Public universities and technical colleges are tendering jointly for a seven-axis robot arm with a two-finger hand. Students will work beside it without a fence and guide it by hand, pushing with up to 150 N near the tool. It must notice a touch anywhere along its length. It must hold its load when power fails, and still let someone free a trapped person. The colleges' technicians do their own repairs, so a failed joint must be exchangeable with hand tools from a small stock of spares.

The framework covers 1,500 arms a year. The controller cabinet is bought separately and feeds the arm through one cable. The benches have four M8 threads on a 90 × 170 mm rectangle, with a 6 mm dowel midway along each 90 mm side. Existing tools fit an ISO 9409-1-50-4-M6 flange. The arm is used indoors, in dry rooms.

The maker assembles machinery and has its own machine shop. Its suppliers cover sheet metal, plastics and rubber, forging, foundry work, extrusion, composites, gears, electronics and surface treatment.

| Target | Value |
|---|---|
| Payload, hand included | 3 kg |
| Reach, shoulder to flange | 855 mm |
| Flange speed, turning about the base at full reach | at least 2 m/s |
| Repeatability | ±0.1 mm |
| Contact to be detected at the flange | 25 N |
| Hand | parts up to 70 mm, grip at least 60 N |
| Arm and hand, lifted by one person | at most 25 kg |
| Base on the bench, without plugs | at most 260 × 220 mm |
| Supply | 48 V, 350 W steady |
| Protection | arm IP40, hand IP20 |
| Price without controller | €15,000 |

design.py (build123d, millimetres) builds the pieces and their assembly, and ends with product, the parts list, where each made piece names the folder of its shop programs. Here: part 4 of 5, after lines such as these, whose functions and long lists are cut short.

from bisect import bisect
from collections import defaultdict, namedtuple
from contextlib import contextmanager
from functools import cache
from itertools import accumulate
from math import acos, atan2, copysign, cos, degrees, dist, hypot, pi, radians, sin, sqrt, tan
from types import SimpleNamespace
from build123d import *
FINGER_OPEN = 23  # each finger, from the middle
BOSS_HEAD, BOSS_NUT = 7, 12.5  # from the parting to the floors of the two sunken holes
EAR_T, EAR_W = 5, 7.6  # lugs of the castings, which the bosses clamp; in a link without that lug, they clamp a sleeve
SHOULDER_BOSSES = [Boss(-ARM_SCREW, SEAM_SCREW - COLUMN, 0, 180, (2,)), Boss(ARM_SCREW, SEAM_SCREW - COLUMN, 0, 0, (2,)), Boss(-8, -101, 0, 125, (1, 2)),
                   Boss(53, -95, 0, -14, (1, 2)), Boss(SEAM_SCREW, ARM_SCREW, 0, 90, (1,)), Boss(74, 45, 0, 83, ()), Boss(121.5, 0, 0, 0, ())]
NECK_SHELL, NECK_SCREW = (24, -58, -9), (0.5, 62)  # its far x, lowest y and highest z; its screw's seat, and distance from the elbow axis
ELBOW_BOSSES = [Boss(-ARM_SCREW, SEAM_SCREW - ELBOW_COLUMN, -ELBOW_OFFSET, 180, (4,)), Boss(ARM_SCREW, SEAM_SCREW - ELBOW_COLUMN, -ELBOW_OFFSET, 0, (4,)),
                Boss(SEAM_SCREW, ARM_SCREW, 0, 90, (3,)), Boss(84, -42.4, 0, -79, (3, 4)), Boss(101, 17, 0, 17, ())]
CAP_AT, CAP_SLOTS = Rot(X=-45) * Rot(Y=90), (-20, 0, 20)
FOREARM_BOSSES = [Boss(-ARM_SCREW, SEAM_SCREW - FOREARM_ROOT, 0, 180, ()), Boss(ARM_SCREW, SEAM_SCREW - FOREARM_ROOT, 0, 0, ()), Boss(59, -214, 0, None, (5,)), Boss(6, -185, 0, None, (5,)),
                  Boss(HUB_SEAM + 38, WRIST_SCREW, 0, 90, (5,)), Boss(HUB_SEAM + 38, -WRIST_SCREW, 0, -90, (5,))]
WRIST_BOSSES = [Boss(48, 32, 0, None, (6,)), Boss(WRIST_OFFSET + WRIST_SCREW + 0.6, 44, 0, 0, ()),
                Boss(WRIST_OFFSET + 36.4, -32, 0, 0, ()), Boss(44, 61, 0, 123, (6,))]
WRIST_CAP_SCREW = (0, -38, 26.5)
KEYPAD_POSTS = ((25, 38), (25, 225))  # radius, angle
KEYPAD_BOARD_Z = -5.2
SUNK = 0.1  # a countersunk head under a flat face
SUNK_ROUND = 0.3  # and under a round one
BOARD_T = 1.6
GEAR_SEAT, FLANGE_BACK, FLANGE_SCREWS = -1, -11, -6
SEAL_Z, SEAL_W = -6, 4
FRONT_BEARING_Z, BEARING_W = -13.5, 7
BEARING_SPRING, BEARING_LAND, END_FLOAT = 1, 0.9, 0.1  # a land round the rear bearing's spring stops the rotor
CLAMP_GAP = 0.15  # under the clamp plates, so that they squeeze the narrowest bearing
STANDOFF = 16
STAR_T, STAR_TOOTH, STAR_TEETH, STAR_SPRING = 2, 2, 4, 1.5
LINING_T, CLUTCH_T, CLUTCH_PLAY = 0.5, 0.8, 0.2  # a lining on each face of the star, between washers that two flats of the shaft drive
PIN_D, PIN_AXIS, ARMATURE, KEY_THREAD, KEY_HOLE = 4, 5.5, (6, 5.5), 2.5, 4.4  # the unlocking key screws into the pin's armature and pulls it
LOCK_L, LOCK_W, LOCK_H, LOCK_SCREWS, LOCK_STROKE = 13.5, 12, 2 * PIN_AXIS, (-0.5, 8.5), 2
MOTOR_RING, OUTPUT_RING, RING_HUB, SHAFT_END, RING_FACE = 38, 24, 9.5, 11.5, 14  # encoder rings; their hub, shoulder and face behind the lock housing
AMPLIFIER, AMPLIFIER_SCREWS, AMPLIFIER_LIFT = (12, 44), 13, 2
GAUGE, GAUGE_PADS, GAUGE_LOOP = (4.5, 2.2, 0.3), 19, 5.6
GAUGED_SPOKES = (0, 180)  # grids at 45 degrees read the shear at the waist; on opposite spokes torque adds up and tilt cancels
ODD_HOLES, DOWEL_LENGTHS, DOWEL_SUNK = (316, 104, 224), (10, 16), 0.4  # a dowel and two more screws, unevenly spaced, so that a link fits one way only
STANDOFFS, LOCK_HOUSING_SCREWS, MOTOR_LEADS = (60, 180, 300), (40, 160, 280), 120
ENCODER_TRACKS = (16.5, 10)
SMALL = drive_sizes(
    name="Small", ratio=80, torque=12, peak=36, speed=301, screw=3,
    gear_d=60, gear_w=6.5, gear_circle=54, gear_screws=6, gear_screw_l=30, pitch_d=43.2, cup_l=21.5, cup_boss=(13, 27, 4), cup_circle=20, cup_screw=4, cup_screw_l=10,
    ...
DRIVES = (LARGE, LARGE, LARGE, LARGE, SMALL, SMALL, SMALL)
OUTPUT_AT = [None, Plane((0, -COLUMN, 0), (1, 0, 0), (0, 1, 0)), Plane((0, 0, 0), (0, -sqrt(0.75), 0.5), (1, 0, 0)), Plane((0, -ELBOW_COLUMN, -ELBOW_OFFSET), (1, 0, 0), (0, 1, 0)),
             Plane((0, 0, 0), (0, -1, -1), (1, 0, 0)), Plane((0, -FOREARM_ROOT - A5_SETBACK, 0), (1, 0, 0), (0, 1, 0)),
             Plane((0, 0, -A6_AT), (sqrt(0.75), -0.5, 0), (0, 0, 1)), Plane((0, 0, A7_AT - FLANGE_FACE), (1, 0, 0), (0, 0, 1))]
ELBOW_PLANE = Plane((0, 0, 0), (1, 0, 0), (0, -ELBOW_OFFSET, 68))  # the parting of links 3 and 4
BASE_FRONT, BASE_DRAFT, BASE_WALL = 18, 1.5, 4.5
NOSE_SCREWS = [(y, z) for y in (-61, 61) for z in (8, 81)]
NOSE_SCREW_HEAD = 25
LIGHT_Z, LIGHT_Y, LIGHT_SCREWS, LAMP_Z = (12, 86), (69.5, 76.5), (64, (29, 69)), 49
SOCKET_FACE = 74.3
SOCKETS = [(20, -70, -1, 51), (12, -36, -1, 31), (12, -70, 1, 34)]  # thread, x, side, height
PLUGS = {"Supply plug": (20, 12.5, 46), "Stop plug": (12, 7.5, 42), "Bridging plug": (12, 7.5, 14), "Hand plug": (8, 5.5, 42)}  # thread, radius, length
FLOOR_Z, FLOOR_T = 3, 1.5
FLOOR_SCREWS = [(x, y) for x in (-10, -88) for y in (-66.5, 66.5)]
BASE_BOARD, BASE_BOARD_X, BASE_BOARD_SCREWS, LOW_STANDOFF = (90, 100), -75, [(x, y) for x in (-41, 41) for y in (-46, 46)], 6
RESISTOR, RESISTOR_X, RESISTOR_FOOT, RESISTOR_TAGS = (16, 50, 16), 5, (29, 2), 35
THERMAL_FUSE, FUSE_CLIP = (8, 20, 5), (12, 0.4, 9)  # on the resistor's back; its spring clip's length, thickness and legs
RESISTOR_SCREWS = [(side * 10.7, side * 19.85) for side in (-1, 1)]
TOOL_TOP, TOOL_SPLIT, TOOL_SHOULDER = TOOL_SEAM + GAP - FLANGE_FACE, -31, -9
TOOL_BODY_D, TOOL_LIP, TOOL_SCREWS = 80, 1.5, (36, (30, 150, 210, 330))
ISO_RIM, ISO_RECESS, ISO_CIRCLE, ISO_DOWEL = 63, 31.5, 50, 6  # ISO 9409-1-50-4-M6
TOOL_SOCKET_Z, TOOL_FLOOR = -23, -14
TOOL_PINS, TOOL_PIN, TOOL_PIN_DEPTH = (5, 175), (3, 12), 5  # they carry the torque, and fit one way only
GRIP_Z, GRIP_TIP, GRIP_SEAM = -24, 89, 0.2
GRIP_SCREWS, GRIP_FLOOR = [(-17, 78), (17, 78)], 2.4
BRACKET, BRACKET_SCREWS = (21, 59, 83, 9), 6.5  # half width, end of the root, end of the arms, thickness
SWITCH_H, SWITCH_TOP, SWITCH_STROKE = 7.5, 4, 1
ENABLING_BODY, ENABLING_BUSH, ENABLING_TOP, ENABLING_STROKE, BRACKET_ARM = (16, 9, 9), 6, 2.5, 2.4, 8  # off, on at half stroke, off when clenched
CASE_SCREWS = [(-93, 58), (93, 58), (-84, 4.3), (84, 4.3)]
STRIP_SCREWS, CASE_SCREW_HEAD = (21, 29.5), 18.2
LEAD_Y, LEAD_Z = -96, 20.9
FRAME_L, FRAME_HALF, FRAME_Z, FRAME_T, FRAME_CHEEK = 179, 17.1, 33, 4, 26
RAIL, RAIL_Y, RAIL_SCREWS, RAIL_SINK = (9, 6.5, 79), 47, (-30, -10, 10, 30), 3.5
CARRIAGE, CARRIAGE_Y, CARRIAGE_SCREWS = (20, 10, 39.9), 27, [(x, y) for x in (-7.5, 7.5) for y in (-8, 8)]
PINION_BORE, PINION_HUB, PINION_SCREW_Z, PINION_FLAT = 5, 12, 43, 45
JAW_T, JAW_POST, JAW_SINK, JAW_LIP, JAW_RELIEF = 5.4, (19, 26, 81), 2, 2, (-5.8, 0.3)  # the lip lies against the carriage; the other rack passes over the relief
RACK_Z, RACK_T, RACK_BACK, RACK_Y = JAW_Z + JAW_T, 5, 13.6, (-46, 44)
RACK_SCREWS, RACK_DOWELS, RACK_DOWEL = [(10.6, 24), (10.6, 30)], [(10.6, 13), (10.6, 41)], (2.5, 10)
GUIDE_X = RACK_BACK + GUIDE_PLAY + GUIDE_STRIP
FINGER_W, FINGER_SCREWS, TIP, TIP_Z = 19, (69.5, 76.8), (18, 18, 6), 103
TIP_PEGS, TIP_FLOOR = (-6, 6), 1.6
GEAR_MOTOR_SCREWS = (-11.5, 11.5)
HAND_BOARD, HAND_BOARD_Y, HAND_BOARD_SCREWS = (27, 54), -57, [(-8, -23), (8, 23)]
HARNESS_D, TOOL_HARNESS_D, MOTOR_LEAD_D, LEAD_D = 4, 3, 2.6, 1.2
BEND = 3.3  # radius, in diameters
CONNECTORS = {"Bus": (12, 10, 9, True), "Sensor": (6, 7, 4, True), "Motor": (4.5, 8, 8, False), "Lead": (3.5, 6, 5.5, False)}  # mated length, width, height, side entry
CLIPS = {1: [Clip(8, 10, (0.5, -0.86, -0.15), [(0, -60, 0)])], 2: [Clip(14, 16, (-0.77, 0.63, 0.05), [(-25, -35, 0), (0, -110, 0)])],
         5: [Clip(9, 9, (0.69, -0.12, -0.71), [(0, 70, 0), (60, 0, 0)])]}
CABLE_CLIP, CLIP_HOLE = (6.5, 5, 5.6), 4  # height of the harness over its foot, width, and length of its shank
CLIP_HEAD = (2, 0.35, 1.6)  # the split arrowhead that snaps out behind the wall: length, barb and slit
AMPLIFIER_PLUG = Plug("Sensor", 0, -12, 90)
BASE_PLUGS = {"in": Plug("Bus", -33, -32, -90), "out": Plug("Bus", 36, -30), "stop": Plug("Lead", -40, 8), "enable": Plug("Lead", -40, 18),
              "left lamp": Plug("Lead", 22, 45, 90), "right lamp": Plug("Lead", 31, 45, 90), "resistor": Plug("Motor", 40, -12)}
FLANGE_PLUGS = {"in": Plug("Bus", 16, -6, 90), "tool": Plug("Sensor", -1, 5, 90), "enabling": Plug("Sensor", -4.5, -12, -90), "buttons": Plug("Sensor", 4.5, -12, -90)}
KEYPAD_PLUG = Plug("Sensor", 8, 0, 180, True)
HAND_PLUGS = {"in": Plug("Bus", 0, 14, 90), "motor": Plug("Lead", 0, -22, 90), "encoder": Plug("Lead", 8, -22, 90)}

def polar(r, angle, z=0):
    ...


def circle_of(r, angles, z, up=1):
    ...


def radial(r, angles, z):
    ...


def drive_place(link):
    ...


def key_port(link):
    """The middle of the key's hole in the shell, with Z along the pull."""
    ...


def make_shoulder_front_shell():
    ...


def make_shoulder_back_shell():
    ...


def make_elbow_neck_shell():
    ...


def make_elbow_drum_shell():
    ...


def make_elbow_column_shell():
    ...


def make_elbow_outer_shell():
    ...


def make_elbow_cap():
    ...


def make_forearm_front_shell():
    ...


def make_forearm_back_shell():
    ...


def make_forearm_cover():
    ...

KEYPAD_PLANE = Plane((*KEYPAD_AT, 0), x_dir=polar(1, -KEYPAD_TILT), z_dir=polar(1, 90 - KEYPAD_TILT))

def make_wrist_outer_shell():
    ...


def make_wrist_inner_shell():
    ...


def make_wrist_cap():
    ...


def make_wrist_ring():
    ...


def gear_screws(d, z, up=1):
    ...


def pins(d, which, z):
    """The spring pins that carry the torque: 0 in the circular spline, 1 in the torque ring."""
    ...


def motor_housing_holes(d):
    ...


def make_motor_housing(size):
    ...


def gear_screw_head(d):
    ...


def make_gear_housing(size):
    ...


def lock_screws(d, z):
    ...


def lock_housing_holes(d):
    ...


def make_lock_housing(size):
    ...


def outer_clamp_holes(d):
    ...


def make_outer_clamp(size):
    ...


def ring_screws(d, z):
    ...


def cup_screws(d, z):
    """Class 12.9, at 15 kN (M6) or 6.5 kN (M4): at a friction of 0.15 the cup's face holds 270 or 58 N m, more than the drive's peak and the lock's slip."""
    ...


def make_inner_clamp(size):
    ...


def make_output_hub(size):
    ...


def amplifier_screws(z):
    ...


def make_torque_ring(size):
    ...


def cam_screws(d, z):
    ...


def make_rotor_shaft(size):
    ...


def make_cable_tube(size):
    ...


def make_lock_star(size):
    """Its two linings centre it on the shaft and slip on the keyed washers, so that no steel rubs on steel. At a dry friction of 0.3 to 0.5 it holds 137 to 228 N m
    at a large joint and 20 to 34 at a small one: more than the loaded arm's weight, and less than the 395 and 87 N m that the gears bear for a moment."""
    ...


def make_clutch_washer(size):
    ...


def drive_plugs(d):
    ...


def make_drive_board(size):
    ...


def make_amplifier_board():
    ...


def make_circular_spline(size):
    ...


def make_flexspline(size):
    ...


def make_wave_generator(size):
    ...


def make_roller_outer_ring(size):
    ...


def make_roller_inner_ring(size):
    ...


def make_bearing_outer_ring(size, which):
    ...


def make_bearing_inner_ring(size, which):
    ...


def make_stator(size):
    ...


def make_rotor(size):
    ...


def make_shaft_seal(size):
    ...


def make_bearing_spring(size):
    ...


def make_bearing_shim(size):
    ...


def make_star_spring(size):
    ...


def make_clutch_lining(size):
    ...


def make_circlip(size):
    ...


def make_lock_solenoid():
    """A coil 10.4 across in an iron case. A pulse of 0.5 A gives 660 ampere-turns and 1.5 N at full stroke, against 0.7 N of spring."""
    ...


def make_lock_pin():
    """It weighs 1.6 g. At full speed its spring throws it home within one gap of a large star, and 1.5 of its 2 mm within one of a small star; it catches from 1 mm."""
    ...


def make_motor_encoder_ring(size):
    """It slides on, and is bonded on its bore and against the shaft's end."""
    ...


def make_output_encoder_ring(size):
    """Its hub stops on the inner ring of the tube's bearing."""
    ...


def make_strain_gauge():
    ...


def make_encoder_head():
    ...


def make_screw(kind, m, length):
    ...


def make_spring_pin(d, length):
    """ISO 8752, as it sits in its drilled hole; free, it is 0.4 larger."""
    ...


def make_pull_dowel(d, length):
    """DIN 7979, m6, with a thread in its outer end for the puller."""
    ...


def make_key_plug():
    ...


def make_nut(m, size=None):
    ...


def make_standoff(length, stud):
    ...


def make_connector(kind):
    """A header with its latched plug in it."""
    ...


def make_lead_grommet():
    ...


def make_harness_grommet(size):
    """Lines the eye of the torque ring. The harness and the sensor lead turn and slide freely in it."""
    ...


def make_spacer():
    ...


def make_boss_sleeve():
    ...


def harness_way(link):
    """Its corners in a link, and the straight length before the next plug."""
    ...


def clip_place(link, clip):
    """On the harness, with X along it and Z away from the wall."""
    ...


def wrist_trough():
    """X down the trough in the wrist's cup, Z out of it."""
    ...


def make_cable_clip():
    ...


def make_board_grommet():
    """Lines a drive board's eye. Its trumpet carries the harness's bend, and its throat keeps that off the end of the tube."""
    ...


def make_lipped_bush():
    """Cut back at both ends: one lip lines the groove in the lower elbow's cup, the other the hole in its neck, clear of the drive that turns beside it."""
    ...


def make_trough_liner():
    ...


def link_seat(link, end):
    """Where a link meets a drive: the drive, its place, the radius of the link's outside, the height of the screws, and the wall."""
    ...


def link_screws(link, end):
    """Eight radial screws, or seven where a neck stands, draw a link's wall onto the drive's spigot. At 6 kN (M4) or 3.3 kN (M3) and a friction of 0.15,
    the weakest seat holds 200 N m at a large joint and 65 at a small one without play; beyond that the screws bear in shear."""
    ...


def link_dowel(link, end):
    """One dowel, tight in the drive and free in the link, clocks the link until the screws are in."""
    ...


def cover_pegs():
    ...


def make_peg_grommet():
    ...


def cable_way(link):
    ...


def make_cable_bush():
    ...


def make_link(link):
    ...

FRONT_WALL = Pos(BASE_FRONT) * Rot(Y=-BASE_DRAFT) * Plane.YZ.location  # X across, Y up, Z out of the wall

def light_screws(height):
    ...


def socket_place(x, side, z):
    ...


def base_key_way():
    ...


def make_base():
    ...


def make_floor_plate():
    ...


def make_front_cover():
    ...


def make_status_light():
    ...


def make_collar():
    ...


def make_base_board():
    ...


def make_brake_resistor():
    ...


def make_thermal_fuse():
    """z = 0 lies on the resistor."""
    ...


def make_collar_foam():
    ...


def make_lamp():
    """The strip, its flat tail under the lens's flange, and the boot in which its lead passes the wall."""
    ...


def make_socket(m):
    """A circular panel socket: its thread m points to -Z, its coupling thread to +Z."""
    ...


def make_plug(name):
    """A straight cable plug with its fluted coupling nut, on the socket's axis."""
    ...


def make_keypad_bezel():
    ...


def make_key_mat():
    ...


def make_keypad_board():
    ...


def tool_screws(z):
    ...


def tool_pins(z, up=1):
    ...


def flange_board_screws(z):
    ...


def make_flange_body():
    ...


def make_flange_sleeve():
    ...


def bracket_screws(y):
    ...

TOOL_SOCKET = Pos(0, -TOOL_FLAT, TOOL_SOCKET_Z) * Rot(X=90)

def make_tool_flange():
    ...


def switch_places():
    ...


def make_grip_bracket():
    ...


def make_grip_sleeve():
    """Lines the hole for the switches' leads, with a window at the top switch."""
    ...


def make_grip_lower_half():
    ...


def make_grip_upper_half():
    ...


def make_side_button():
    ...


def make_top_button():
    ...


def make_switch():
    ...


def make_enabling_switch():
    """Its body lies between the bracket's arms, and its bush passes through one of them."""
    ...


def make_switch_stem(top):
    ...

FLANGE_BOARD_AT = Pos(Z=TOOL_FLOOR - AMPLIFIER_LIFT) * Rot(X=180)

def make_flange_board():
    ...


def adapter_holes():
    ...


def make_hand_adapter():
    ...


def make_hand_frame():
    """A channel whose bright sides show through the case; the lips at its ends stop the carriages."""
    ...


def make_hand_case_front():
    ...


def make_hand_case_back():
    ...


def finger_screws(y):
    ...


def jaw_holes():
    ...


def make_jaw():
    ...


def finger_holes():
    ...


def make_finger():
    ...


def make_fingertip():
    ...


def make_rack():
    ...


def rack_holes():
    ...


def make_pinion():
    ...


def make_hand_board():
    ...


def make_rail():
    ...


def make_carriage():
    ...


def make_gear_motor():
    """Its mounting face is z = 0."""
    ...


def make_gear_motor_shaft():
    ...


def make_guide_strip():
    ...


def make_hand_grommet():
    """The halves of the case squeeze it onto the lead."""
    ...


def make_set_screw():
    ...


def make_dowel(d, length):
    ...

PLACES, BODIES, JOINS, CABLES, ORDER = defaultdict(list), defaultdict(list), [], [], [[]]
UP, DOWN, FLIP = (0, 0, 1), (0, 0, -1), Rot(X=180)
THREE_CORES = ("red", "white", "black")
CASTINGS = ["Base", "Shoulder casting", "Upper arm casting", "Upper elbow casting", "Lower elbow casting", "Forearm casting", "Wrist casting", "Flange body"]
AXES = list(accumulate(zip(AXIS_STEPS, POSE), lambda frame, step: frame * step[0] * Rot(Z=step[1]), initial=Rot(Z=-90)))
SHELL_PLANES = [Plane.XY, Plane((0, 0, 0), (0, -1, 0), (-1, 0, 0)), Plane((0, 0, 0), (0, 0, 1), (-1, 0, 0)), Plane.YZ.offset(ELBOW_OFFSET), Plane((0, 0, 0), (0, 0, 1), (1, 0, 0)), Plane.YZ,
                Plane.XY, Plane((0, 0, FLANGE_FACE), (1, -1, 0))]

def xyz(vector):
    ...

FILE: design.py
class Body:
    """What moves as one, with the frame that its pieces are drawn in."""

    def __init__(self, name, frame):
        self.name, self.frame = name, frame

    def at(self, place, name=None):
        return Body(name or self.name, self.frame * place)

    def point(self, point):
        return (self.frame * Pos(point)).position

    def way(self, way):
        return xyz((self.point(way) - self.frame.position).normalized())

    def lay(self, piece, place=Pos(), **joins):
        PLACES[piece].append(self.frame * place)
        copy = f"{piece}-{len(PLACES[piece])}"
        BODIES[self.name].append(copy)
        JOINS.extend([copy, other, kind] for kind, other in joins.items())
        return copy

    def step(self, copies, way, travel):
        ORDER[-1].append({"put": copies, "from": self.way(way), "travel": travel} if ORDER[-1] else {"put": copies})

    def put(self, piece, way=UP, travel=30, place=Pos(), **joins):
        """The way that it comes from is given in the piece's own place."""
        copy = self.lay(piece, place, **joins)
        self.at(place).step([copy], way, travel)
        return copy

    def thread_in(self, piece, *moves, turn=0):
        """The moves lead from the piece's place outward, after a turn about X."""
        swing = {"turn": {"at": xyz(self.frame.position), "axis": self.way((1, 0, 0)), "angle": turn}} if turn else {}
        ORDER[-1].append({"put": [self.lay(piece)], "path": [xyz(self.at(Rot(X=turn)).point(move) - self.frame.position) for move in moves], **swing})

    def put_all(self, piece, places, travel):
        by_way = defaultdict(list)
        for place in places:
            by_way[tuple(xyz(place.z_axis.direction))].append(self.lay(piece, place))
        for way, copies in by_way.items():
            self.step(copies, way, travel)

    def screw(self, kind, m, length, places, drop=0):
        self.put_all(f"{kind} screw {'M' * (kind != 'Tapping')}{m}x{length}", [place * Pos(Z=-drop) for place in places], length + drop + 2)

    @contextmanager
    def aside(self, group, way, travel):
        """What is put in here is built on the bench first, and then goes in as one."""
        ORDER.append([])
        yield
        steps = ORDER.pop()
        ORDER[-1].append({"group": group, "steps": steps})
        self.step([f"@{group}"], way, travel)

    def connect(self, board, plug):
        """Solders a connector to the board that lies in this frame, and gives the frame in which its lead leaves along Z."""
        length, _, height, side = CONNECTORS[plug.kind]
        place = Pos(plug.x, plug.y, 0 if plug.under else BOARD_T) * Rot(Z=plug.turn) * Rot(X=180 * plug.under)
        self.put(f"{plug.kind} connector", UP, 10, place, solder=board)
        return self.at(place * (Pos(length / 2, 0, height / 2) * Rot(Y=90) if side else Pos(Z=height)))

    def via(self, *points):
        return [(self.name, self.point(point)) for point in points]

    def out(self, length=0):
        return self.via((0, 0, 0), *[(0, 0, length)] * bool(length))

    def into(self, length=0):
        return self.out(length)[::-1]


def cable(d, corners, finish="black rubber"):
    """A lead from corner to corner, bent round each at its radius."""
    ways = [(b - a).normalized() for (_, a), (_, b) in zip(corners, corners[1:])]
    through = [(*corners[0], ways[0])]
    for (body, corner), before, after in zip(corners[1:], ways, ways[1:]):
        leg = BEND * d * tan(radians(before.get_angle(after)) / 2)
        through += [(body, corner - before * leg, before), (body, corner + after * leg, after)] if leg > 0.5 else [(body, corner, after)]
    CABLES.append({"d": d, "finish": finish, "through": [[body, xyz(point), xyz(way)] for body, point, way in [*through, (*corners[-1], ways[-1])]]})


def flat_lead(corners, colours=("red", "black")):
    """Single cores, side by side."""
    (_, a), (_, b), (_, c) = corners[:3]
    across = (b - a).cross(c - b).normalized() * LEAD_D / 2
    for k, colour in enumerate(colours):
        cable(LEAD_D / 2, [(body, point + across * ((len(colours) - 1) / 2 - k)) for body, point in corners], f"{colour} rubber")


LINKS = [Body(f"link {k}", axis * plane.location) for k, (axis, plane) in enumerate(zip(AXES, SHELL_PLANES))]


def fit_bearing(piece, outer, inner, z, way, *joins):
    """joins: what holds the outer ring, and what the inner."""
    rings = [body.lay(f"{piece} {ring} ring", Pos(Z=z), **join) for body, ring, join in zip((outer, inner), ("outer", "inner"), joins or ({}, {}))]
    outer.step(rings, way, 60)


def fit_pins(body, d, which, z, seat):
    for place in pins(d, which, z):
        body.put(f"Spring pin {d.screw}x{d.pin_l[which]}", UP, 20, place * Pos(Z=-d.pin_depth), press=seat)


def fit_motor(axis, d, case, rotor, unit):
    """Both bearings are pressed onto the shaft on the bench, by their inner rings. Their outer rings then slide into the housings, and the front one is bonded under the spring's preload."""
    housing = unit.housing = case.put(f"{d.name} motor housing")
    case.put(f"{d.name} shaft seal", DOWN, 60, Pos(Z=SEAL_Z), press=housing)
    stator = case.put(f"{d.name} stator", DOWN, 50, Pos(Z=d.stack_z), glue=housing)
    with rotor.aside(f"{axis} rotor", DOWN, 70):
        unit.shaft = rotor.put(f"{d.name} rotor shaft")
        unit.motor = [stator, rotor.put(f"{d.name} rotor", DOWN, 55, Pos(Z=d.stack_z), glue=unit.shaft)]
        fit_bearing(f"{d.name} rotor bearing", case, rotor, FRONT_BEARING_Z, UP, {"glue": housing}, {"press": unit.shaft})
        fit_bearing(f"{d.name} rotor bearing", case, rotor, d.shield_z - BEARING_W, DOWN, {}, {"press": unit.shaft})
    with case.aside(f"{axis} rear shield", DOWN, 30):
        shield = case.put(f"{d.name} lock housing")
        case.put("Lead grommet", UP, 12, lock_housing_holes(d)[2].places[0], press=shield)
        case.put(f"{d.name} bearing spring", UP, 15, Pos(Z=d.shim_z - BEARING_SPRING))
        case.put(f"{d.name} bearing shim", UP, 15, Pos(Z=d.shim_z))
    case.screw("Countersunk", 3, 6, motor_housing_holes(d)[-1].places, SUNK_ROUND)


def fit_gear(axis, d, case, rotor, output, unit):
    """The two splines are meshed first, and lowered over the slowly turning cam. The mesh is checked in the open, before the housing hides it."""
    cam = rotor.put(f"{d.name} wave generator")
    rotor.screw("Cap", d.cam_screw, d.cam_screw_l, cam_screws(d, d.gear_top - 0.5))
    fit_pins(case, d, 0, GEAR_SEAT, unit.housing)
    with output.aside(f"{axis} splines", UP, 130):
        hub = output.put(f"{d.name} output hub")
        unit.gear = [cam, output.put(f"{d.name} flexspline", DOWN, 20)]
        output.screw("Cap", d.cup_screw, d.cup_screw_l, cup_screws(d, GEAR_SEAT), d.cup_end - d.cup_boss[2] - GEAR_SEAT)
        unit.tube = output.put(f"{d.name} cable tube", DOWN, 70, glue=hub)
        case.put(f"{d.name} circular spline", DOWN, 80)
    case.put(f"{d.name} gear housing", UP, 55)
    case.screw("Cap", 3, d.gear_screw_l, gear_screws(d, d.cross_top), d.cross_top - gear_screw_head(d))
    fit_bearing(f"{d.name} output bearing", case, output, d.cross_z, UP)
    case.put(f"{d.name} outer clamp")
    case.screw("Countersunk", d.clamp_screw, 8, outer_clamp_holes(d)[0].places, SUNK)
    output.put(f"{d.name} inner clamp")
    with output.aside(f"{axis} torque sensor", UP, 30):  # bonded, cured and calibrated on its own
        unit.ring = output.put(f"{d.name} torque ring")
        for angle in GAUGED_SPOKES:
            output.put("Strain gauge", UP, 10, Rot(Z=angle) * Pos(sum(d.window) / 2, 0, d.ring_floor), glue=unit.ring)
    fit_pins(output, d, 1, d.cross_top - CLAMP_GAP, unit.ring)
    output.screw("Countersunk", d.screw, d.ring_screw_l, ring_screws(d, d.ring_floor), SUNK)


def fit_lock(axis, d, case, rotor, output, unit):
    fit_bearing(f"{d.name} tube bearing", rotor, output, d.back - SHAFT_END, DOWN, {"glue": unit.shaft}, {"glue": unit.tube})
    washer, under = f"{d.name} clutch washer", d.star_top - STAR_T
    rotor.put(washer, DOWN, 20, Pos(Z=d.clutch_top - CLUTCH_T))
    rotor.put(f"{d.name} star spring", DOWN, 20, Pos(Z=d.clutch_top - CLUTCH_T - STAR_SPRING))
    plate = rotor.put(washer, DOWN, 20, Pos(Z=d.star_top + LINING_T))
    unit.star = rotor.at(Pos(Z=under) * Rot(Z=d.lock_angle), f"{axis} lock star")
    with unit.star.aside(f"{axis} lined star", DOWN, 20):
        star = unit.star.put(f"{d.name} lock star")
        unit.clutch = [plate, unit.star.put(f"{d.name} clutch lining", UP, 5, Pos(Z=STAR_T), glue=star)]
        unit.star.put(f"{d.name} clutch lining", DOWN, 5, Pos(Z=-LINING_T), glue=star)
    rotor.put(washer, DOWN, 20, Pos(Z=under - LINING_T - CLUTCH_T))
    rotor.put(f"{d.name} circlip", DOWN, 20, Pos(Z=d.clip_z), snap=unit.shaft)
    solenoid = unit.solenoid = case.at(Rot(Z=d.lock_angle) * Pos(d.lock_r + LOCK_L / 2, 0, d.back) * FLIP)
    unit.pin = solenoid.at(Pos(Z=PIN_AXIS) * Rot(Y=90), f"{axis} lock pin")
    unit.lock = [solenoid.lay("Lock solenoid"), unit.pin.lay("Lock pin")]
    case.step(unit.lock, DOWN, 20)
    case.screw("Cap", 2.5, 6, lock_screws(d, d.back - 1.5))
    rotor.put(f"{d.name} motor encoder ring", DOWN, 15, Pos(Z=d.back), glue=unit.shaft)
    output.put(f"{d.name} output encoder ring", DOWN, 15, Pos(Z=d.back), press=unit.tube)


def fit_boards(axis, d, case, output, unit):
    """The keypad's connector is fitted on the last drive only."""
    for angle in GAUGED_SPOKES:
        spoke, r = output.at(Rot(Z=angle) * Pos(Z=d.ring_floor)), sum(d.window) / 2 + 1.5
        flat_lead(spoke.via((r, 0, GAUGE[2]), (r, 0, GAUGE_LOOP), (GAUGE_PADS, 0, GAUGE_LOOP), (GAUGE_PADS, 0, AMPLIFIER_LIFT + BOARD_T)), THREE_CORES)
    output.put(f"{d.name} harness grommet", UP, 10, Pos(Z=d.ring_floor), press=unit.ring)
    output.put_all("Spacer", amplifier_screws(d.ring_floor), 10)
    amplifier, board = output.at(Pos(Z=d.ring_floor + AMPLIFIER_LIFT)), case.at(Pos(Z=d.board_z) * FLIP)
    with amplifier.aside(f"{axis} amplifier", UP, 15):
        gauges = amplifier.connect(amplifier.put("Amplifier board"), AMPLIFIER_PLUG)
    amplifier.screw("Cap", 2, 8, amplifier_screws(BOARD_T))
    case.put_all("Long standoff", [Rot(Z=angle) * Pos(d.standoff_r, 0, d.back) * FLIP for angle in STANDOFFS], 25)
    with board.aside(f"{axis} board", UP, 20):
        copy = board.put(f"{d.name} drive board")
        board.put("Board grommet", DOWN, 10, press=copy)
        for r in ENCODER_TRACKS:
            board.put("Encoder head", UP, 10, Pos(-r) * FLIP, solder=copy)
        unit.plugs = {name: board.connect(copy, plug) for name, plug in drive_plugs(d).items() if name != "keys" or axis == "A7"}
    case.screw("Cap", 2.5, 6, circle_of(d.standoff_r, STANDOFFS, d.board_z - BOARD_T, -1))
    cable(MOTOR_LEAD_D, case.via(polar(d.lead_r, MOTOR_LEADS, d.stack_z - d.end_turns)) + unit.plugs["motor"].into(), "orange rubber")
    tags, past = ((drive_plugs(d)["lock"].x, -LOCK_W / 2), []) if d is SMALL else ((LOCK_W / 2, 31.5), [polar(33, angle) for angle in (70, 52)])
    flat_lead(case.via(*((x, y, d.back - 5) for x, y, *_ in (tags, *past))) + unit.plugs["lock"].into(STANDOFF - 5 - CONNECTORS["Lead"][2]))
    eye, tail = (case.frame.inverse() * output.frame * Pos(0, -3)).position, Vector(polar(3, 60))
    beside = (eye + tail).normalized() * 3
    cable(LEAD_D, gauges.out(6) + output.via((0, -3, d.ring_z)) + case.via(beside, tail + (0, 0, d.back)) + unit.plugs["sensor"].into(6.5), "blue rubber")


def fit_drive(k):
    """Builds the drive of an axis as a cartridge, sets it into its link, closes that, and sets the next link on it."""
    axis, d, unit = f"A{k}", DRIVES[k - 1], SimpleNamespace()
    case, output = LINKS[k - 1].at(drive_place(k - 1)), LINKS[k].at(OUTPUT_AT[k].location)
    rotor = unit.rotor = case.at(Pos(), f"{axis} rotor")
    with case.aside(f"{axis} drive", UP, 100):
        fit_motor(axis, d, case, rotor, unit)
        fit_gear(axis, d, case, rotor, output, unit)
        fit_lock(axis, d, case, rotor, output, unit)
        fit_boards(axis, d, case, output, unit)
    fasten_link(k - 1, "housing", unit.housing)
    close_link(k - 1, unit)
    if k == 6:
        with output.aside("wrist", UP, 60):
            wrist = LINKS[k].put(CASTINGS[k])
            LINKS[k].put("Wrist ring", DOWN, 60, glue=wrist)
            LINKS[k].put("Trough liner", UP, 40, wrist_trough(), glue=wrist)
    elif k in CLIPS:
        with output.aside(f"link {k} with clips", UP, 60):
            fit_clips(k, LINKS[k].put(CASTINGS[k]))
    else:
        output.step([LINKS[k].lay(CASTINGS[k])], UP, 60)
    fasten_link(k, "output", unit.ring)
    return unit


def fit_clips(k, casting):
    link = LINKS[k]
    for clip in CLIPS[k]:
        place = clip_place(k, clip)
        moves = [place.z_axis.direction * (CABLE_CLIP[2] + CLIP_HEAD[0] + 3), *clip.way_out]
        ORDER[-1].append({"put": [link.lay("Cable clip", place, snap=casting)], "path": [xyz(link.point(move) - link.frame.position) for move in moves]})


def fasten_link(k, end, spigot):
    (holes, m, wall), (place,) = link_screws(k, end), link_dowel(k, end).places
    LINKS[k].put(f"Pull dowel {link_seat(k, end)[0].dowel}x{DOWEL_LENGTHS[wall > 5]}", UP, 18, place * Pos(Z=-DOWEL_SUNK), press=spigot)
    LINKS[k].screw("Countersunk", m, next(length for length in (8, 10, 12, 16) if length > wall + m), holes.places, SUNK_ROUND)


def fit_base():
    base, wall = LINKS[0], LINKS[0].at(FRONT_WALL)
    casting = base.put("Base")
    sockets = [base.at(socket_place(x, side, z)) for _, x, side, z in SOCKETS]
    for socket, piece in zip(sockets, ("Supply socket", "Safety socket", "Safety socket")):
        socket.put(piece)
    for side in (-1, 1):
        place = Pos(side * LIGHT_SCREWS[0], LAMP_Z) * Rot(Z=90 - 90 * side)
        wall.put("Lamp", UP, 12, place, glue=casting)
        wall.put("Status light", UP, 20, place)
    base.screw("Button", 3, 6, light_screws(2))
    front = base.at(Plane.YZ.location)
    front.put("Front cover", UP, 60)
    front.screw("Cap", 3, 16, [Pos(y, z, NOSE_SCREW_HEAD + 15) for y, z in NOSE_SCREWS], 15)
    base.put("Key plug", UP, 10, base_key_way().places[0] * Pos(Z=-4), press=casting)
    for socket, plug in zip(sockets, PLUGS):
        socket.put(plug)
    for socket, (_, x, side, z), plug, d in zip(sockets, SOCKETS, PLUGS, (11, 6)):  # to the controller and to the stop button
        reach = SOCKET_FACE + PLUGS[plug][2] + 2 * d
        cable(d, socket.at(Pos(Z=PLUGS[plug][2])).out(3 * d) + base.via((x - 40, side * (reach + z / 2), d / 2 + 0.5), (x - 110, side * (reach + z / 2), d / 2 + 0.5)))
    return sockets


def fit_floor(sockets, first):
    """The base is closed once A1 is in and plugged. All leads are long enough to be plugged while the plate is held 70 mm off."""
    base, wall, top = LINKS[0], LINKS[0].at(FRONT_WALL), FLOOR_Z + FLOOR_T
    resistor = base.at(Pos(RESISTOR_X, 0, top))
    with base.aside("floor", DOWN, 50):
        base.put("Floor plate", place=Pos(Z=FLOOR_Z))
        plugs = fit_small_board(base.at(Pos(BASE_BOARD_X, 0, top + LOW_STANDOFF)), "Base board", BASE_BOARD_SCREWS, BASE_PLUGS)
        base.put_all("Nut M2.5", [Pos(BASE_BOARD_X + x, y, FLOOR_Z) * FLIP for x, y in BASE_BOARD_SCREWS], 6)
        resistor.put("Thermal fuse", UP, 15, Pos(Z=RESISTOR[2]), clamp=resistor.put("Brake resistor"))
        resistor.screw("Cap", 3, 6, [Pos(x, y, RESISTOR_FOOT[1]) for x, y in RESISTOR_SCREWS])
        resistor.put_all("Nut M3", [Pos(x, y, -FLOOR_T) * FLIP for x, y in RESISTOR_SCREWS], 6)
    base.screw("Button", 3, 8, [Pos(x, y, FLOOR_Z) * FLIP for x, y in FLOOR_SCREWS])
    supply, stop, enable = (socket.at(Pos(Z=-8) * FLIP) for socket in sockets)
    cable(HARNESS_D, supply.out(75) + base.via((-108, 9, 51), (-108, -56, 46)) + plugs["in"].into(18))
    cable(HARNESS_D, plugs["out"].out(17) + base.via((-16, -36, 45), (-58, -36, 58)) + first.plugs["in"].into(38))
    cable(2 * LEAD_D, stop.out(14) + base.via((-36, -52, 73), (-115, -30, 73)) + plugs["stop"].into(55), "yellow rubber")
    cable(2 * LEAD_D, enable.out(14) + base.via((-50, 52, 73), (-115, 40, 73)) + plugs["enable"].into(55), "yellow rubber")
    for side, name in ((-1, "left lamp"), (1, "right lamp")):
        flat_lead(wall.at(Pos(side * LIGHT_SCREWS[0], LAMP_Z, -BASE_WALL - 1.3) * FLIP).out(7) + base.via((0, side * 42, LAMP_Z), (35, side * 5, LAMP_Z)) + plugs[name].into(25), THREE_CORES)
    tags, fuse = ([resistor.at(Pos(0, side * y, z) * Rot(X=-90 * side)) for side in (-1, 1)]
                  for y, z in ((RESISTOR_TAGS, RESISTOR[2] / 2), (THERMAL_FUSE[1] / 2, RESISTOR[2] + THERMAL_FUSE[2] / 2)))
    cable(2, tags[0].out(9) + base.via((RESISTOR_X, -44, 38), (35, -8, 38)) + plugs["resistor"].at(Pos(0, -2.5)).into(18), "white rubber")
    cable(2, tags[1].out(9) + base.via((RESISTOR_X, 44, 28)) + fuse[1].into(12), "white rubber")
    cable(2, fuse[0].out(9) + base.via((RESISTOR_X, -19, 44), (33, 10, 44)) + plugs["resistor"].at(Pos(0, 2.5)).into(24), "white rubber")


def fit_small_board(board, piece, screws, plugs):
    board.put_all("Short standoff", [Pos(x, y, -LOW_STANDOFF) for x, y in screws], 35)
    with board.aside(piece.lower(), UP, 30):
        copy = board.put(piece)
        leads = {name: board.connect(copy, plug) for name, plug in plugs.items()}
    board.screw("Cap", 2.5, 6, [Pos(x, y, BOARD_T) for x, y in screws])
    return leads


BUTTONS = [LINKS[7].at(place, f"{name} button") for place, name in zip(switch_places(), ("enabling", "guiding", "mode"))]


def fit_flange():
    """The tool flange is fitted out and wired on the bench. One plug joins it to the arm, while the harness's loop lets it stand off."""
    link, board, (enabling, *others) = LINKS[7], LINKS[7].at(FLANGE_BOARD_AT), switch_places()
    for place in tool_pins(TOOL_SPLIT - TOOL_LIP - TOOL_PIN_DEPTH):
        link.put("Spring pin 3x12", UP, 20, place, press="Flange body-1")
    link.put("Flange sleeve")
    with link.aside("tool flange", UP, 30):
        link.put("Tool flange")
        link.put("Tool socket", place=TOOL_SOCKET)
        bracket = link.put("Grip bracket", (0, 1, 0))
        link.screw("Cap", 3, 25, bracket_screws(BRACKET[1]))
        link.put("Grip sleeve", (0, 1, 0), 35, Pos(Z=GRIP_Z), press=bracket)
        link.at(enabling).thread_in("Enabling switch", (0, 0, -BRACKET_ARM - SWITCH_H - 0.5), (0, 20, 0))
        ORDER[-1][-1]["put"].append(BUTTONS[0].lay("Enabling switch stem"))
        switches = [ORDER[-1][-1]["put"]]
        link.put("Panel nut", UP, 10, enabling)
        for place, button in zip(others, BUTTONS[1:]):
            switches.append([link.lay("Switch", place), button.lay("Switch stem")])
            button.step(switches[-1], UP, 10)
        link.put_all("Spacer", flange_board_screws(TOOL_FLOOR), 25)
        with board.aside("flange board", UP, 30):
            copy = board.put("Flange board")
            plugs = {name: board.connect(copy, plug) for name, plug in FLANGE_PLUGS.items()}
        link.screw("Cap", 2, 8, flange_board_screws(TOOL_FLOOR - AMPLIFIER_LIFT - BOARD_T))
    link.screw("Cap", 3, 20, tool_screws(TOOL_SHOULDER), 7.5)
    link.thread_in("Grip upper half", (0, 0, -14), (0, 80, 0))
    link.put("Grip lower half", UP, 30)
    link.screw("Tapping", 2.2, 16, [Pos(x, y, GRIP_Z + BRACKET[3] / 2 + 10) for x, y in GRIP_SCREWS], 10 - GRIP_FLOOR)
    for piece, button, (_, stem) in zip(("Side button", "Side button", "Top button"), BUTTONS, switches):
        button.put(piece, UP, 12, Pos(Z=SWITCH_H), snap=stem)
    cable(2 * LEAD_D, link.at(TOOL_SOCKET * Pos(Z=-8) * FLIP).out(6) + plugs["tool"].into(6))

    def from_grip(x, z, tag):
        return link.via(*[(tag.X, tag.Y, GRIP_Z + z)] * bool(x), (x, tag.Y, GRIP_Z + z), (x, 26.5, GRIP_Z + z))

    cable(LEAD_D, from_grip(0.01, 0.6, (enabling * Pos(Z=-BRACKET_ARM - ENABLING_BODY[2])).position) + plugs["enabling"].into(2), "yellow rubber")
    for place, (x, z), pins_at in zip(others, ((0.9, -0.3), (0, -1)), (1.25, -1.25)):
        flat_lead(from_grip(x, z, (place * Pos(Z=-2.6)).position) + plugs["buttons"].at(Pos(0, pins_at)).into(2))
    return switches, plugs["in"]


def shell_screws(link, bosses, side):
    link.screw("Tapping", 2.9, 19, [Pos(boss.x, boss.y, boss.z) * Rot(X=90 - 90 * side) * Pos(Z=BOSS_HEAD + 20) for boss in bosses], 20)


def fit_boss_sleeves(k, bosses, shell):
    for boss in bosses:
        if boss.ear and k not in boss.ear:
            LINKS[k].put("Boss sleeve", DOWN, 60, Pos(boss.x, boss.y, boss.z - EAR_T / 2), glue=shell)


def close_link(k, unit):
    """The shells go on before the next link overhangs them."""
    link = LINKS[k]
    if k == 0:
        link.put("Collar", UP, 130, press=link.put("Collar foam", UP, 100, glue="Base-1"))
    elif k <= 2:
        link.thread_in("Shoulder back shell", (0, 0, 52.6), (160, 0, 0))
        fit_boss_sleeves(k, SHOULDER_BOSSES, f"Shoulder back shell-{k}")
        link.put("Shoulder front shell", DOWN, 60)
        shell_screws(link, SHOULDER_BOSSES, -1)
        for port in (1, 2):
            link.put("Key plug", UP, 10, key_port(port), press=f"Shoulder back shell-{k}")
    elif k == 3:
        link.put("Cable bush", UP, 15, cable_way(3).places[0], press="Upper elbow casting-1")
        link.put("Elbow column shell", UP, 140)
        link.put("Elbow drum shell", UP, 60)
    elif k == 4:
        link.put("Lipped bush", UP, 30, cable_way(4).places[0], glue="Lower elbow casting-1")
        link.put("Elbow column shell", UP, 140)
        link.thread_in("Elbow drum shell", (0, 0, 30), (120, 0, 0), turn=-81)
        for n, elbow in enumerate(LINKS[3:5], 1):
            elbow.put("Elbow neck shell", (-1, 0, 0), 150)
            elbow.screw("Cap", 3, 8, [ELBOW_PLANE.location * Pos(NECK_SCREW[0] - 112, -NECK_SCREW[1]) * Rot(Y=-90)], 110)
            fit_boss_sleeves(n + 2, ELBOW_BOSSES[:2], f"Elbow column shell-{n}")
            fit_boss_sleeves(n + 2, ELBOW_BOSSES[2:], f"Elbow drum shell-{n}")
            elbow.put("Elbow outer shell", DOWN, 140)
            shell_screws(elbow, ELBOW_BOSSES, -1)
            elbow.put("Key plug", UP, 10, key_port(3), press=f"Elbow outer shell-{n}")
            JOINS.extend([f"Elbow cap-{n}", f"Elbow {half} shell-{n}", "snap"] for half in ("drum", "outer"))
        for elbow in LINKS[3:5]:
            elbow.put("Elbow cap", UP, 60, CAP_AT)
    elif k == 5:
        grommets = [link.put("Peg grommet", UP, 12, place, press="Forearm casting-1") for place in cover_pegs()]
        link.put("Forearm back shell", DOWN, 60)
        link.put("Forearm front shell", UP, 60)
        shell_screws(link, FOREARM_BOSSES, 1)
        cover = link.put("Forearm cover", (1, 0, 0), 60)
        JOINS.extend([cover, grommet, "press"] for grommet in grommets)
    else:
        link.put("Wrist cap", UP, 40)
        link.screw("Cap", 3, 8, [Pos(WRIST_CAP_SCREW) * Pos(Z=15)], 12.5)
        link.thread_in("Wrist inner shell", (0, 0, -42), (100, 0, 0))
        with link.aside("keypad", UP, 70):
            fit_keypad(link.at(KEYPAD_PLANE.location), unit.plugs["keys"])
        link.put("Wrist outer shell", UP, 60)
        shell_screws(link, WRIST_BOSSES, -1)


def fit_keypad(keypad, plug):
    keypad.put("Keypad bezel")
    keypad.put("Key mat", DOWN, 12)
    board = keypad.at(Pos(Z=KEYPAD_BOARD_Z - BOARD_T))
    with board.aside("keypad board", DOWN, 12):
        lead = board.connect(board.put("Keypad board"), KEYPAD_PLUG)
    board.screw("Tapping", 2.2, 6, [Pos(polar(r, angle)) * FLIP for r, angle in KEYPAD_POSTS])
    cable(LEAD_D, lead.out(29.7) + plug.into(), "blue rubber")


FINGERS = [LINKS[7].at(Rot(Z=turn) * Pos(Y=FINGER_OPEN), name) for turn, name in ((0, "left finger"), (180, "right finger"))]


def fit_hand():
    hand, pinion, web = LINKS[7], LINKS[7].at(Pos(), "pinion"), FRAME_Z + FRAME_T
    hand.put("Dowel", UP, 15, Pos(polar(ISO_CIRCLE / 2, 45, -6)), press="Tool flange-1")
    with hand.aside("hand", UP, 30):
        frame = hand.put("Hand frame")
        for place in radial(GUIDE_X, (0, 180), RACK_Z + RACK_T / 2):
            hand.put("Guide strip", UP, 10, place * FLIP, glue=frame)
        hand.step([hand.lay("Gear motor", Pos(Z=FRAME_Z) * Rot(Z=180)), pinion.lay("Gear motor shaft", Pos(Z=FRAME_Z) * Rot(Z=PINION_FLAT))], DOWN, 55)
        hand.screw("Countersunk", 3, 8, [Pos(0, y, web) for y in GEAR_MOTOR_SCREWS], SUNK)
        for turn, finger in zip((0, 180), FINGERS):
            rail = hand.at(Rot(Z=turn) * Pos(0, RAIL_Y, web))
            carriage = finger.lay("Carriage", Pos(0, CARRIAGE_Y, web))
            hand.step([rail.lay("Rail"), carriage], UP, 25)
            for holes, shift in ((RAIL_SCREWS[:2], 12), (RAIL_SCREWS[2:], -18)):
                rail.screw("Cap", 3, 6, [Pos(0, y, RAIL[1]) for y in holes], RAIL_SINK)
                ORDER[-1][-1]["aside"] = {carriage: xyz(Vector(rail.way((0, 1, 0))) * shift)}
        pinion.put("Pinion")
        pinion.put("Set screw", UP, 15, radial(PINION_HUB / 2, [PINION_FLAT], PINION_SCREW_Z)[0])
        for finger in FINGERS:
            jaw = finger.put("Jaw")
            finger.screw("Button", 3, 6, jaw_holes()[0].places, JAW_SINK)
            for x, y in RACK_DOWELS:
                finger.put("Rack dowel", UP, 10, Pos(x, y, RACK_Z + RACK_T - RACK_DOWEL[1]), press=jaw)
        for finger in FINGERS:
            finger.put("Rack")
            finger.screw("Cap", 2.5, 10, rack_holes()[0].places)
            with finger.aside(finger.name, UP, 25):
                finger.put("Finger")
                tip = finger.at(Pos(0, TIP[2], TIP_Z) * Rot(X=90))
                tip.put("Fingertip", UP, 10)
                tip.put("Nut M3", UP, 10, Pos(Z=TIP_FLOOR))
                finger.screw("Button", 3, 10, finger_holes()[1].places)
            finger.screw("Countersunk", 3, 12, finger_screws(JAW_POST[1]), SUNK)
        plugs = fit_small_board(hand.at(Pos(0, HAND_BOARD_Y, FRAME_Z - LOW_STANDOFF) * FLIP), "Hand board", HAND_BOARD_SCREWS, HAND_PLUGS)
        hand.put("Hand adapter", DOWN, 15)
        hand.screw("Cap", 3, 10, adapter_holes()[2].places, adapter_holes()[2].recess[1])
        for piece, turn in (("Hand case back", 0), ("Hand case front", 180)):
            half = hand.at(Rot(Z=turn) * Plane.YZ.location)
            if turn:
                hand.put("Hand grommet", (-1, 0, 0), 25, Pos(0, LEAD_Y, LEAD_Z) * Rot(X=90))
            half.put(piece, UP, 35)
            half.screw("Button", 2.5, 6, [Pos(side * STRIP_SCREWS[0], STRIP_SCREWS[1], CASE_SCREW_HEAD) for side in (-1, 1)])
        half.screw("Tapping", 2.2, 22, [Pos(y, z, 20) for y, z in CASE_SCREWS], 6)
    hand.screw("Button", 6, 16, adapter_holes()[0].places)
    hand.put("Hand plug", UP, 15, TOOL_SOCKET)
    cable(HARNESS_D, hand.at(TOOL_SOCKET * Pos(Z=PLUGS["Hand plug"][2])).out(29.5) + plugs["in"].into(35))
    flat_lead(hand.via((0, 67, 22), (0, 73, 22), (0, 73, 11.2)) + plugs["motor"].into(8.7))
    cable(1, hand.via((2, 67, 22), (2, 73, 22), (2, 73, 11.3)) + plugs["encoder"].into(8.6), "blue rubber")


def lay_harness(units, last_plug):
    """One length from board to board, through each drive's tube and the link behind it, laid untwisted at the middle of the range. The hoods of its plugs clamp its ends. Between them it twists
    in the grommets at both ends of the tube and in the link's clips or bush, which keep it off the metal. The upper arm's is clipped last, since its loop lets the end out to be plugged before A3 goes in."""
    ends = [*(unit.plugs["in"] for unit in units[1:]), last_plug]
    for k, (unit, end) in enumerate(zip(units, ends), 1):
        corners, last = harness_way(k)
        cable(TOOL_HARNESS_D if end is last_plug else HARNESS_D, unit.plugs["out"].out(15.5) + LINKS[k].via(*corners) + end.into(last))


BASE_SOCKETS = fit_base()
UNITS = [fit_drive(1)]
fit_floor(BASE_SOCKETS, UNITS[0])
UNITS += [fit_drive(k) for k in range(2, 8)]
SWITCHES, FLANGE_PLUG = fit_flange()
lay_harness(UNITS, FLANGE_PLUG)
fit_hand()

if __name__ == "__main__":
    assembly = Compound(children=[
        *[at * make_base() for at in PLACES["Base"]],  # Base
        *[at * make_socket(20) for at in PLACES["Supply socket"]],  # Supply socket
        *[at * make_socket(12) for at in PLACES["Safety socket"]],  # Safety socket
        *[at * make_lamp() for at in PLACES["Lamp"]],  # Lamp
        *[at * make_status_light() for at in PLACES["Status light"]],  # Status light
        *[at * make_floor_plate() for at in PLACES["Floor plate"]],  # Floor plate
        *[at * make_standoff(LOW_STANDOFF, 4) for at in PLACES["Short standoff"]],  # Short standoff
        *[at * make_base_board() for at in PLACES["Base board"]],  # Base board
        *[at * make_brake_resistor() for at in PLACES["Brake resistor"]],  # Brake resistor
        *[at * make_thermal_fuse() for at in PLACES["Thermal fuse"]],  # Thermal fuse
        *[at * make_connector("Bus") for at in PLACES["Bus connector"]],  # Bus connector
        *[at * make_connector("Lead") for at in PLACES["Lead connector"]],  # Lead connector
        *[at * make_nut(2.5) for at in PLACES["Nut M2.5"]],  # Nut M2.5

        *[at * make_front_cover() for at in PLACES["Front cover"]],  # Front cover
        *[at * make_plug("Supply plug") for at in PLACES["Supply plug"]],  # Supply plug
        *[at * make_plug("Stop plug") for at in PLACES["Stop plug"]],  # Stop plug
        *[at * make_plug("Bridging plug") for at in PLACES["Bridging plug"]],  # Bridging plug
        *[at * make_motor_housing("Large") for at in PLACES["Large motor housing"]],  # Large motor housing
        *[at * make_shaft_seal("Large") for at in PLACES["Large shaft seal"]],  # Large shaft seal
        *[at * make_bearing_outer_ring("Large", "rotor") for at in PLACES["Large rotor bearing outer ring"]],  # Large rotor bearing outer ring
        *[at * make_bearing_inner_ring("Large", "rotor") for at in PLACES["Large rotor bearing inner ring"]],  # Large rotor bearing inner ring
        *[at * make_stator("Large") for at in PLACES["Large stator"]],  # Large stator
        *[at * make_rotor_shaft("Large") for at in PLACES["Large rotor shaft"]],  # Large rotor shaft
        *[at * make_rotor("Large") for at in PLACES["Large rotor"]],  # Large rotor
        *[at * make_lock_housing("Large") for at in PLACES["Large lock housing"]],  # Large lock housing
        *[at * make_lead_grommet() for at in PLACES["Lead grommet"]],  # Lead grommet
        *[at * make_bearing_spring("Large") for at in PLACES["Large bearing spring"]],  # Large bearing spring
        *[at * make_bearing_shim("Large") for at in PLACES["Large bearing shim"]],  # Large bearing shim
        *[at * make_wave_generator("Large") for at in PLACES["Large wave generator"]],  # Large wave generator
        *[at * make_spring_pin(4, 10) for at in PLACES["Spring pin 4x10"]],  # Spring pin 4x10
        *[at * make_circular_spline("Large") for at in PLACES["Large circular spline"]],  # Large circular spline
        *[at * make_gear_housing("Large") for at in PLACES["Large gear housing"]],  # Large gear housing
        *[at * make_output_hub("Large") for at in PLACES["Large output hub"]],  # Large output hub
        *[at * make_roller_outer_ring("Large") for at in PLACES["Large output bearing outer ring"]],  # Large output bearing outer ring
        *[at * make_roller_inner_ring("Large") for at in PLACES["Large output bearing inner ring"]],  # Large output bearing inner ring
        *[at * make_flexspline("Large") for at in PLACES["Large flexspline"]],  # Large flexspline
        *[at * make_cable_tube("Large") for at in PLACES["Large cable tube"]],  # Large cable tube
        *[at * make_outer_clamp("Large") for at in PLACES["Large outer clamp"]],  # Large outer clamp
        *[at * make_inner_clamp("Large") for at in PLACES["Large inner clamp"]],  # Large inner clamp
        *[at * make_torque_ring("Large") for at in PLACES["Large torque ring"]],  # Large torque ring
        *[at * make_spring_pin(4, 16) for at in PLACES["Spring pin 4x16"]],  # Spring pin 4x16
        *[at * make_bearing_outer_ring("Large", "tube") for at in PLACES["Large tube bearing outer ring"]],  # Large tube bearing outer ring
        *[at * make_bearing_inner_ring("Large", "tube") for at in PLACES["Large tube bearing inner ring"]],  # Large tube bearing inner ring
        *[at * make_lock_star("Large") for at in PLACES["Large lock star"]],  # Large lock star
        *[at * make_star_spring("Large") for at in PLACES["Large star spring"]],  # Large star spring
        *[at * make_clutch_washer("Large") for at in PLACES["Large clutch washer"]],  # Large clutch washer
        *[at * make_clutch_lining("Large") for at in PLACES["Large clutch lining"]],  # Large clutch lining
        *[at * make_circlip("Large") for at in PLACES["Large circlip"]],  # Large circlip
        *[at * make_lock_solenoid() for at in PLACES["Lock solenoid"]],  # Lock solenoid
        *[at * make_lock_pin() for at in PLACES["Lock pin"]],  # Lock pin
        *[at * make_motor_encoder_ring("Large") for at in PLACES["Large motor encoder ring"]],  # Large motor encoder ring
        *[at * make_output_encoder_ring("Large") for at in PLACES["Large output encoder ring"]],  # Large output encoder ring
        *[at * make_strain_gauge() for at in PLACES["Strain gauge"]],  # Strain gauge
        *[at * make_harness_grommet("Large") for at in PLACES["Large harness grommet"]],  # Large harness grommet
        *[at * make_spacer() for at in PLACES["Spacer"]],  # Spacer
        *[at * make_amplifier_board() for at in PLACES["Amplifier board"]],  # Amplifier board
        *[at * make_connector("Sensor") for at in PLACES["Sensor connector"]],  # Sensor connector
        *[at * make_standoff(STANDOFF, 6) for at in PLACES["Long standoff"]],  # Long standoff
        *[at * make_drive_board("Large") for at in PLACES["Large drive board"]],  # Large drive board
        *[at * make_encoder_head() for at in PLACES["Encoder head"]],  # Encoder head
        *[at * make_connector("Motor") for at in PLACES["Motor connector"]],  # Motor connector
        *[at * make_pull_dowel(5, 10) for at in PLACES["Pull dowel 5x10"]],  # Pull dowel 5x10
        *[at * make_pull_dowel(5, 16) for at in PLACES["Pull dowel 5x16"]],  # Pull dowel 5x16
        *[at * make_pull_dowel(4, 10) for at in PLACES["Pull dowel 4x10"]],  # Pull dowel 4x10
        *[at * make_pull_dowel(4, 16) for at in PLACES["Pull dowel 4x16"]],  # Pull dowel 4x16
        *[at * make_key_plug() for at in PLACES["Key plug"]],  # Key plug
        *[at * make_collar_foam() for at in PLACES["Collar foam"]],  # Collar foam
        *[at * make_collar() for at in PLACES["Collar"]],  # Collar
        *[at * make_link(1) for at in PLACES["Shoulder casting"]],  # Shoulder casting
        *[at * make_shoulder_back_shell() for at in PLACES["Shoulder back shell"]],  # Shoulder back shell
        *[at * make_boss_sleeve() for at in PLACES["Boss sleeve"]],  # Boss sleeve
        *[at * make_shoulder_front_shell() for at in PLACES["Shoulder front shell"]],  # Shoulder front shell
        *[at * make_link(2) for at in PLACES["Upper arm casting"]],  # Upper arm casting
        *[at * make_link(3) for at in PLACES["Upper elbow casting"]],  # Upper elbow casting
        *[at * make_cable_bush() for at in PLACES["Cable bush"]],  # Cable bush
        *[at * make_lipped_bush() for at in PLACES["Lipped bush"]],  # Lipped bush
        *[at * make_trough_liner() for at in PLACES["Trough liner"]],  # Trough liner
        *[at * make_cable_clip() for at in PLACES["Cable clip"]],  # Cable clip
        *[at * make_board_grommet() for at in PLACES["Board grommet"]],  # Board grommet
        *[at * make_elbow_column_shell() for at in PLACES["Elbow column shell"]],  # Elbow column shell
        *[at * make_elbow_drum_shell() for at in PLACES["Elbow drum shell"]],  # Elbow drum shell
        *[at * make_link(4) for at in PLACES["Lower elbow casting"]],  # Lower elbow casting
        *[at * make_motor_housing("Small") for at in PLACES["Small motor housing"]],  # Small motor housing
        *[at * make_shaft_seal("Small") for at in PLACES["Small shaft seal"]],  # Small shaft seal
        *[at * make_bearing_outer_ring("Small", "rotor") for at in PLACES["Small rotor bearing outer ring"]],  # Small rotor bearing outer ring
        *[at * make_bearing_inner_ring("Small", "rotor") for at in PLACES["Small rotor bearing inner ring"]],  # Small rotor bearing inner ring
        *[at * make_stator("Small") for at in PLACES["Small stator"]],  # Small stator
        *[at * make_rotor_shaft("Small") for at in PLACES["Small rotor shaft"]],  # Small rotor shaft
        *[at * make_rotor("Small") for at in PLACES["Small rotor"]],  # Small rotor
        *[at * make_lock_housing("Small") for at in PLACES["Small lock housing"]],  # Small lock housing
        *[at * make_bearing_spring("Small") for at in PLACES["Small bearing spring"]],  # Small bearing spring
        *[at * make_bearing_shim("Small") for at in PLACES["Small bearing shim"]],  # Small bearing shim
        *[at * make_wave_generator("Small") for at in PLACES["Small wave generator"]],  # Small wave generator
        *[at * make_spring_pin(3, 8) for at in PLACES["Spring pin 3x8"]],  # Spring pin 3x8
        *[at * make_circular_spline("Small") for at in PLACES["Small circular spline"]],  # Small circular spline
        *[at * make_gear_housing("Small") for at in PLACES["Small gear housing"]],  # Small gear housing
        *[at * make_output_hub("Small") for at in PLACES["Small output hub"]],  # Small output hub
        *[at * make_roller_outer_ring("Small") for at in PLACES["Small output bearing outer ring"]],  # Small output bearing outer ring
        *[at * make_roller_inner_ring("Small") for at in PLACES["Small output bearing inner ring"]],  # Small output bearing inner ring
        *[at * make_flexspline("Small") for at in PLACES["Small flexspline"]],  # Small flexspline
        *[at * make_cable_tube("Small") for at in PLACES["Small cable tube"]],  # Small cable tube
        *[at * make_outer_clamp("Small") for at in PLACES["Small outer clamp"]],  # Small outer clamp
        *[at * make_inner_clamp("Small") for at in PLACES["Small inner clamp"]],  # Small inner clamp
        *[at * make_torque_ring("Small") for at in PLACES["Small torque ring"]],  # Small torque ring
        *[at * make_spring_pin(3, 12) for at in PLACES["Spring pin 3x12"]],  # Spring pin 3x12
        *[at * make_bearing_outer_ring("Small", "tube") for at in PLACES["Small tube bearing outer ring"]],  # Small tube bearing outer ring
        *[at * make_bearing_inner_ring("Small", "tube") for at in PLACES["Small tube bearing inner ring"]],  # Small tube bearing inner ring
        *[at * make_lock_star("Small") for at in PLACES["Small lock star"]],  # Small lock star
        *[at * make_star_spring("Small") for at in PLACES["Small star spring"]],  # Small star spring
        *[at * make_clutch_washer("Small") for at in PLACES["Small clutch washer"]],  # Small clutch washer
        *[at * make_clutch_lining("Small") for at in PLACES["Small clutch lining"]],  # Small clutch lining
        *[at * make_circlip("Small") for at in PLACES["Small circlip"]],  # Small circlip
        *[at * make_motor_encoder_ring("Small") for at in PLACES["Small motor encoder ring"]],  # Small motor encoder ring
        *[at * make_output_encoder_ring("Small") for at in PLACES["Small output encoder ring"]],  # Small output encoder ring
        *[at * make_harness_grommet("Small") for at in PLACES["Small harness grommet"]],  # Small harness grommet
        *[at * make_drive_board("Small") for at in PLACES["Small drive board"]],  # Small drive board
        *[at * make_elbow_neck_shell() for at in PLACES["Elbow neck shell"]],  # Elbow neck shell
        *[at * make_elbow_outer_shell() for at in PLACES["Elbow outer shell"]],  # Elbow outer shell
        *[at * make_elbow_cap() for at in PLACES["Elbow cap"]],  # Elbow cap
        *[at * make_link(5) for at in PLACES["Forearm casting"]],  # Forearm casting
        *[at * make_peg_grommet() for at in PLACES["Peg grommet"]],  # Peg grommet
        *[at * make_forearm_back_shell() for at in PLACES["Forearm back shell"]],  # Forearm back shell
        *[at * make_forearm_front_shell() for at in PLACES["Forearm front shell"]],  # Forearm front shell
        *[at * make_forearm_cover() for at in PLACES["Forearm cover"]],  # Forearm cover
        *[at * make_link(6) for at in PLACES["Wrist casting"]],  # Wrist casting
        *[at * make_wrist_ring() for at in PLACES["Wrist ring"]],  # Wrist ring
        *[at * make_wrist_cap() for at in PLACES["Wrist cap"]],  # Wrist cap
        *[at * make_wrist_inner_shell() for at in PLACES["Wrist inner shell"]],  # Wrist inner shell
        *[at * make_keypad_bezel() for at in PLACES["Keypad bezel"]],  # Keypad bezel
        *[at * make_key_mat() for at in PLACES["Key mat"]],  # Key mat
        *[at * make_keypad_board() for at in PLACES["Keypad board"]],  # Keypad board
        *[at * make_wrist_outer_shell() for at in PLACES["Wrist outer shell"]],  # Wrist outer shell
        *[at * make_flange_body() for at in PLACES["Flange body"]],  # Flange body
        *[at * make_flange_sleeve() for at in PLACES["Flange sleeve"]],  # Flange sleeve
        *[at * make_tool_flange() for at in PLACES["Tool flange"]],  # Tool flange
        *[at * make_socket(8) for at in PLACES["Tool socket"]],  # Tool socket
        *[at * make_grip_bracket() for at in PLACES["Grip bracket"]],  # Grip bracket
        *[at * make_grip_sleeve() for at in PLACES["Grip sleeve"]],  # Grip sleeve
        *[at * make_switch() for at in PLACES["Switch"]],  # Switch
        *[at * make_switch_stem(SWITCH_TOP) for at in PLACES["Switch stem"]],  # Switch stem
        *[at * make_enabling_switch() for at in PLACES["Enabling switch"]],  # Enabling switch
        *[at * make_switch_stem(ENABLING_TOP) for at in PLACES["Enabling switch stem"]],  # Enabling switch stem
        *[at * make_nut(ENABLING_BUSH, (8, 2)) for at in PLACES["Panel nut"]],  # Panel nut
        *[at * make_flange_board() for at in PLACES["Flange board"]],  # Flange board
        *[at * make_grip_upper_half() for at in PLACES["Grip upper half"]],  # Grip upper half
        *[at * make_grip_lower_half() for at in PLACES["Grip lower half"]],  # Grip lower half
        *[at * make_side_button() for at in PLACES["Side button"]],  # Side button
        *[at * make_top_button() for at in PLACES["Top button"]],  # Top button
        *[at * make_dowel(ISO_DOWEL, 12) for at in PLACES["Dowel"]],  # Dowel
        *[at * make_hand_frame() for at in PLACES["Hand frame"]],  # Hand frame
        *[at * make_gear_motor() for at in PLACES["Gear motor"]],  # Gear motor
        *[at * make_gear_motor_shaft() for at in PLACES["Gear motor shaft"]],  # Gear motor shaft
        *[at * make_carriage() for at in PLACES["Carriage"]],  # Carriage
        *[at * make_rail() for at in PLACES["Rail"]],  # Rail
        *[at * make_pinion() for at in PLACES["Pinion"]],  # Pinion
        *[at * make_set_screw() for at in PLACES["Set screw"]],  # Set screw
        *[at * make_jaw() for at in PLACES["Jaw"]],  # Jaw
        *[at * make_dowel(*RACK_DOWEL) for at in PLACES["Rack dowel"]],  # Rack dowel
        *[at * make_guide_strip() for at in PLACES["Guide strip"]],  # Guide strip
        *[at * make_rack() for at in PLACES["Rack"]],  # Rack
        *[at * make_finger() for at in PLACES["Finger"]],  # Finger
        *[at * make_fingertip() for at in PLACES["Fingertip"]],  # Fingertip
        *[at * make_nut(3) for at in PLACES["Nut M3"]],  # Nut M3
        *[at * make_hand_board() for at in PLACES["Hand board"]],  # Hand board
        *[at * make_hand_adapter() for at in PLACES["Hand adapter"]],  # Hand adapter
        *[at * make_hand_case_back() for at in PLACES["Hand case back"]],  # Hand case back
        *[at * make_hand_grommet() for at in PLACES["Hand grommet"]],  # Hand grommet
        *[at * make_hand_case_front() for at in PLACES["Hand case front"]],  # Hand case front
        *[at * make_plug("Hand plug") for at in PLACES["Hand plug"]],  # Hand plug
        *[at * make_screw("Button", 2.5, 6) for at in PLACES["Button screw M2.5x6"]],  # Button screw M2.5x6
        *[at * make_screw("Button", 3, 6) for at in PLACES["Button screw M3x6"]],  # Button screw M3x6
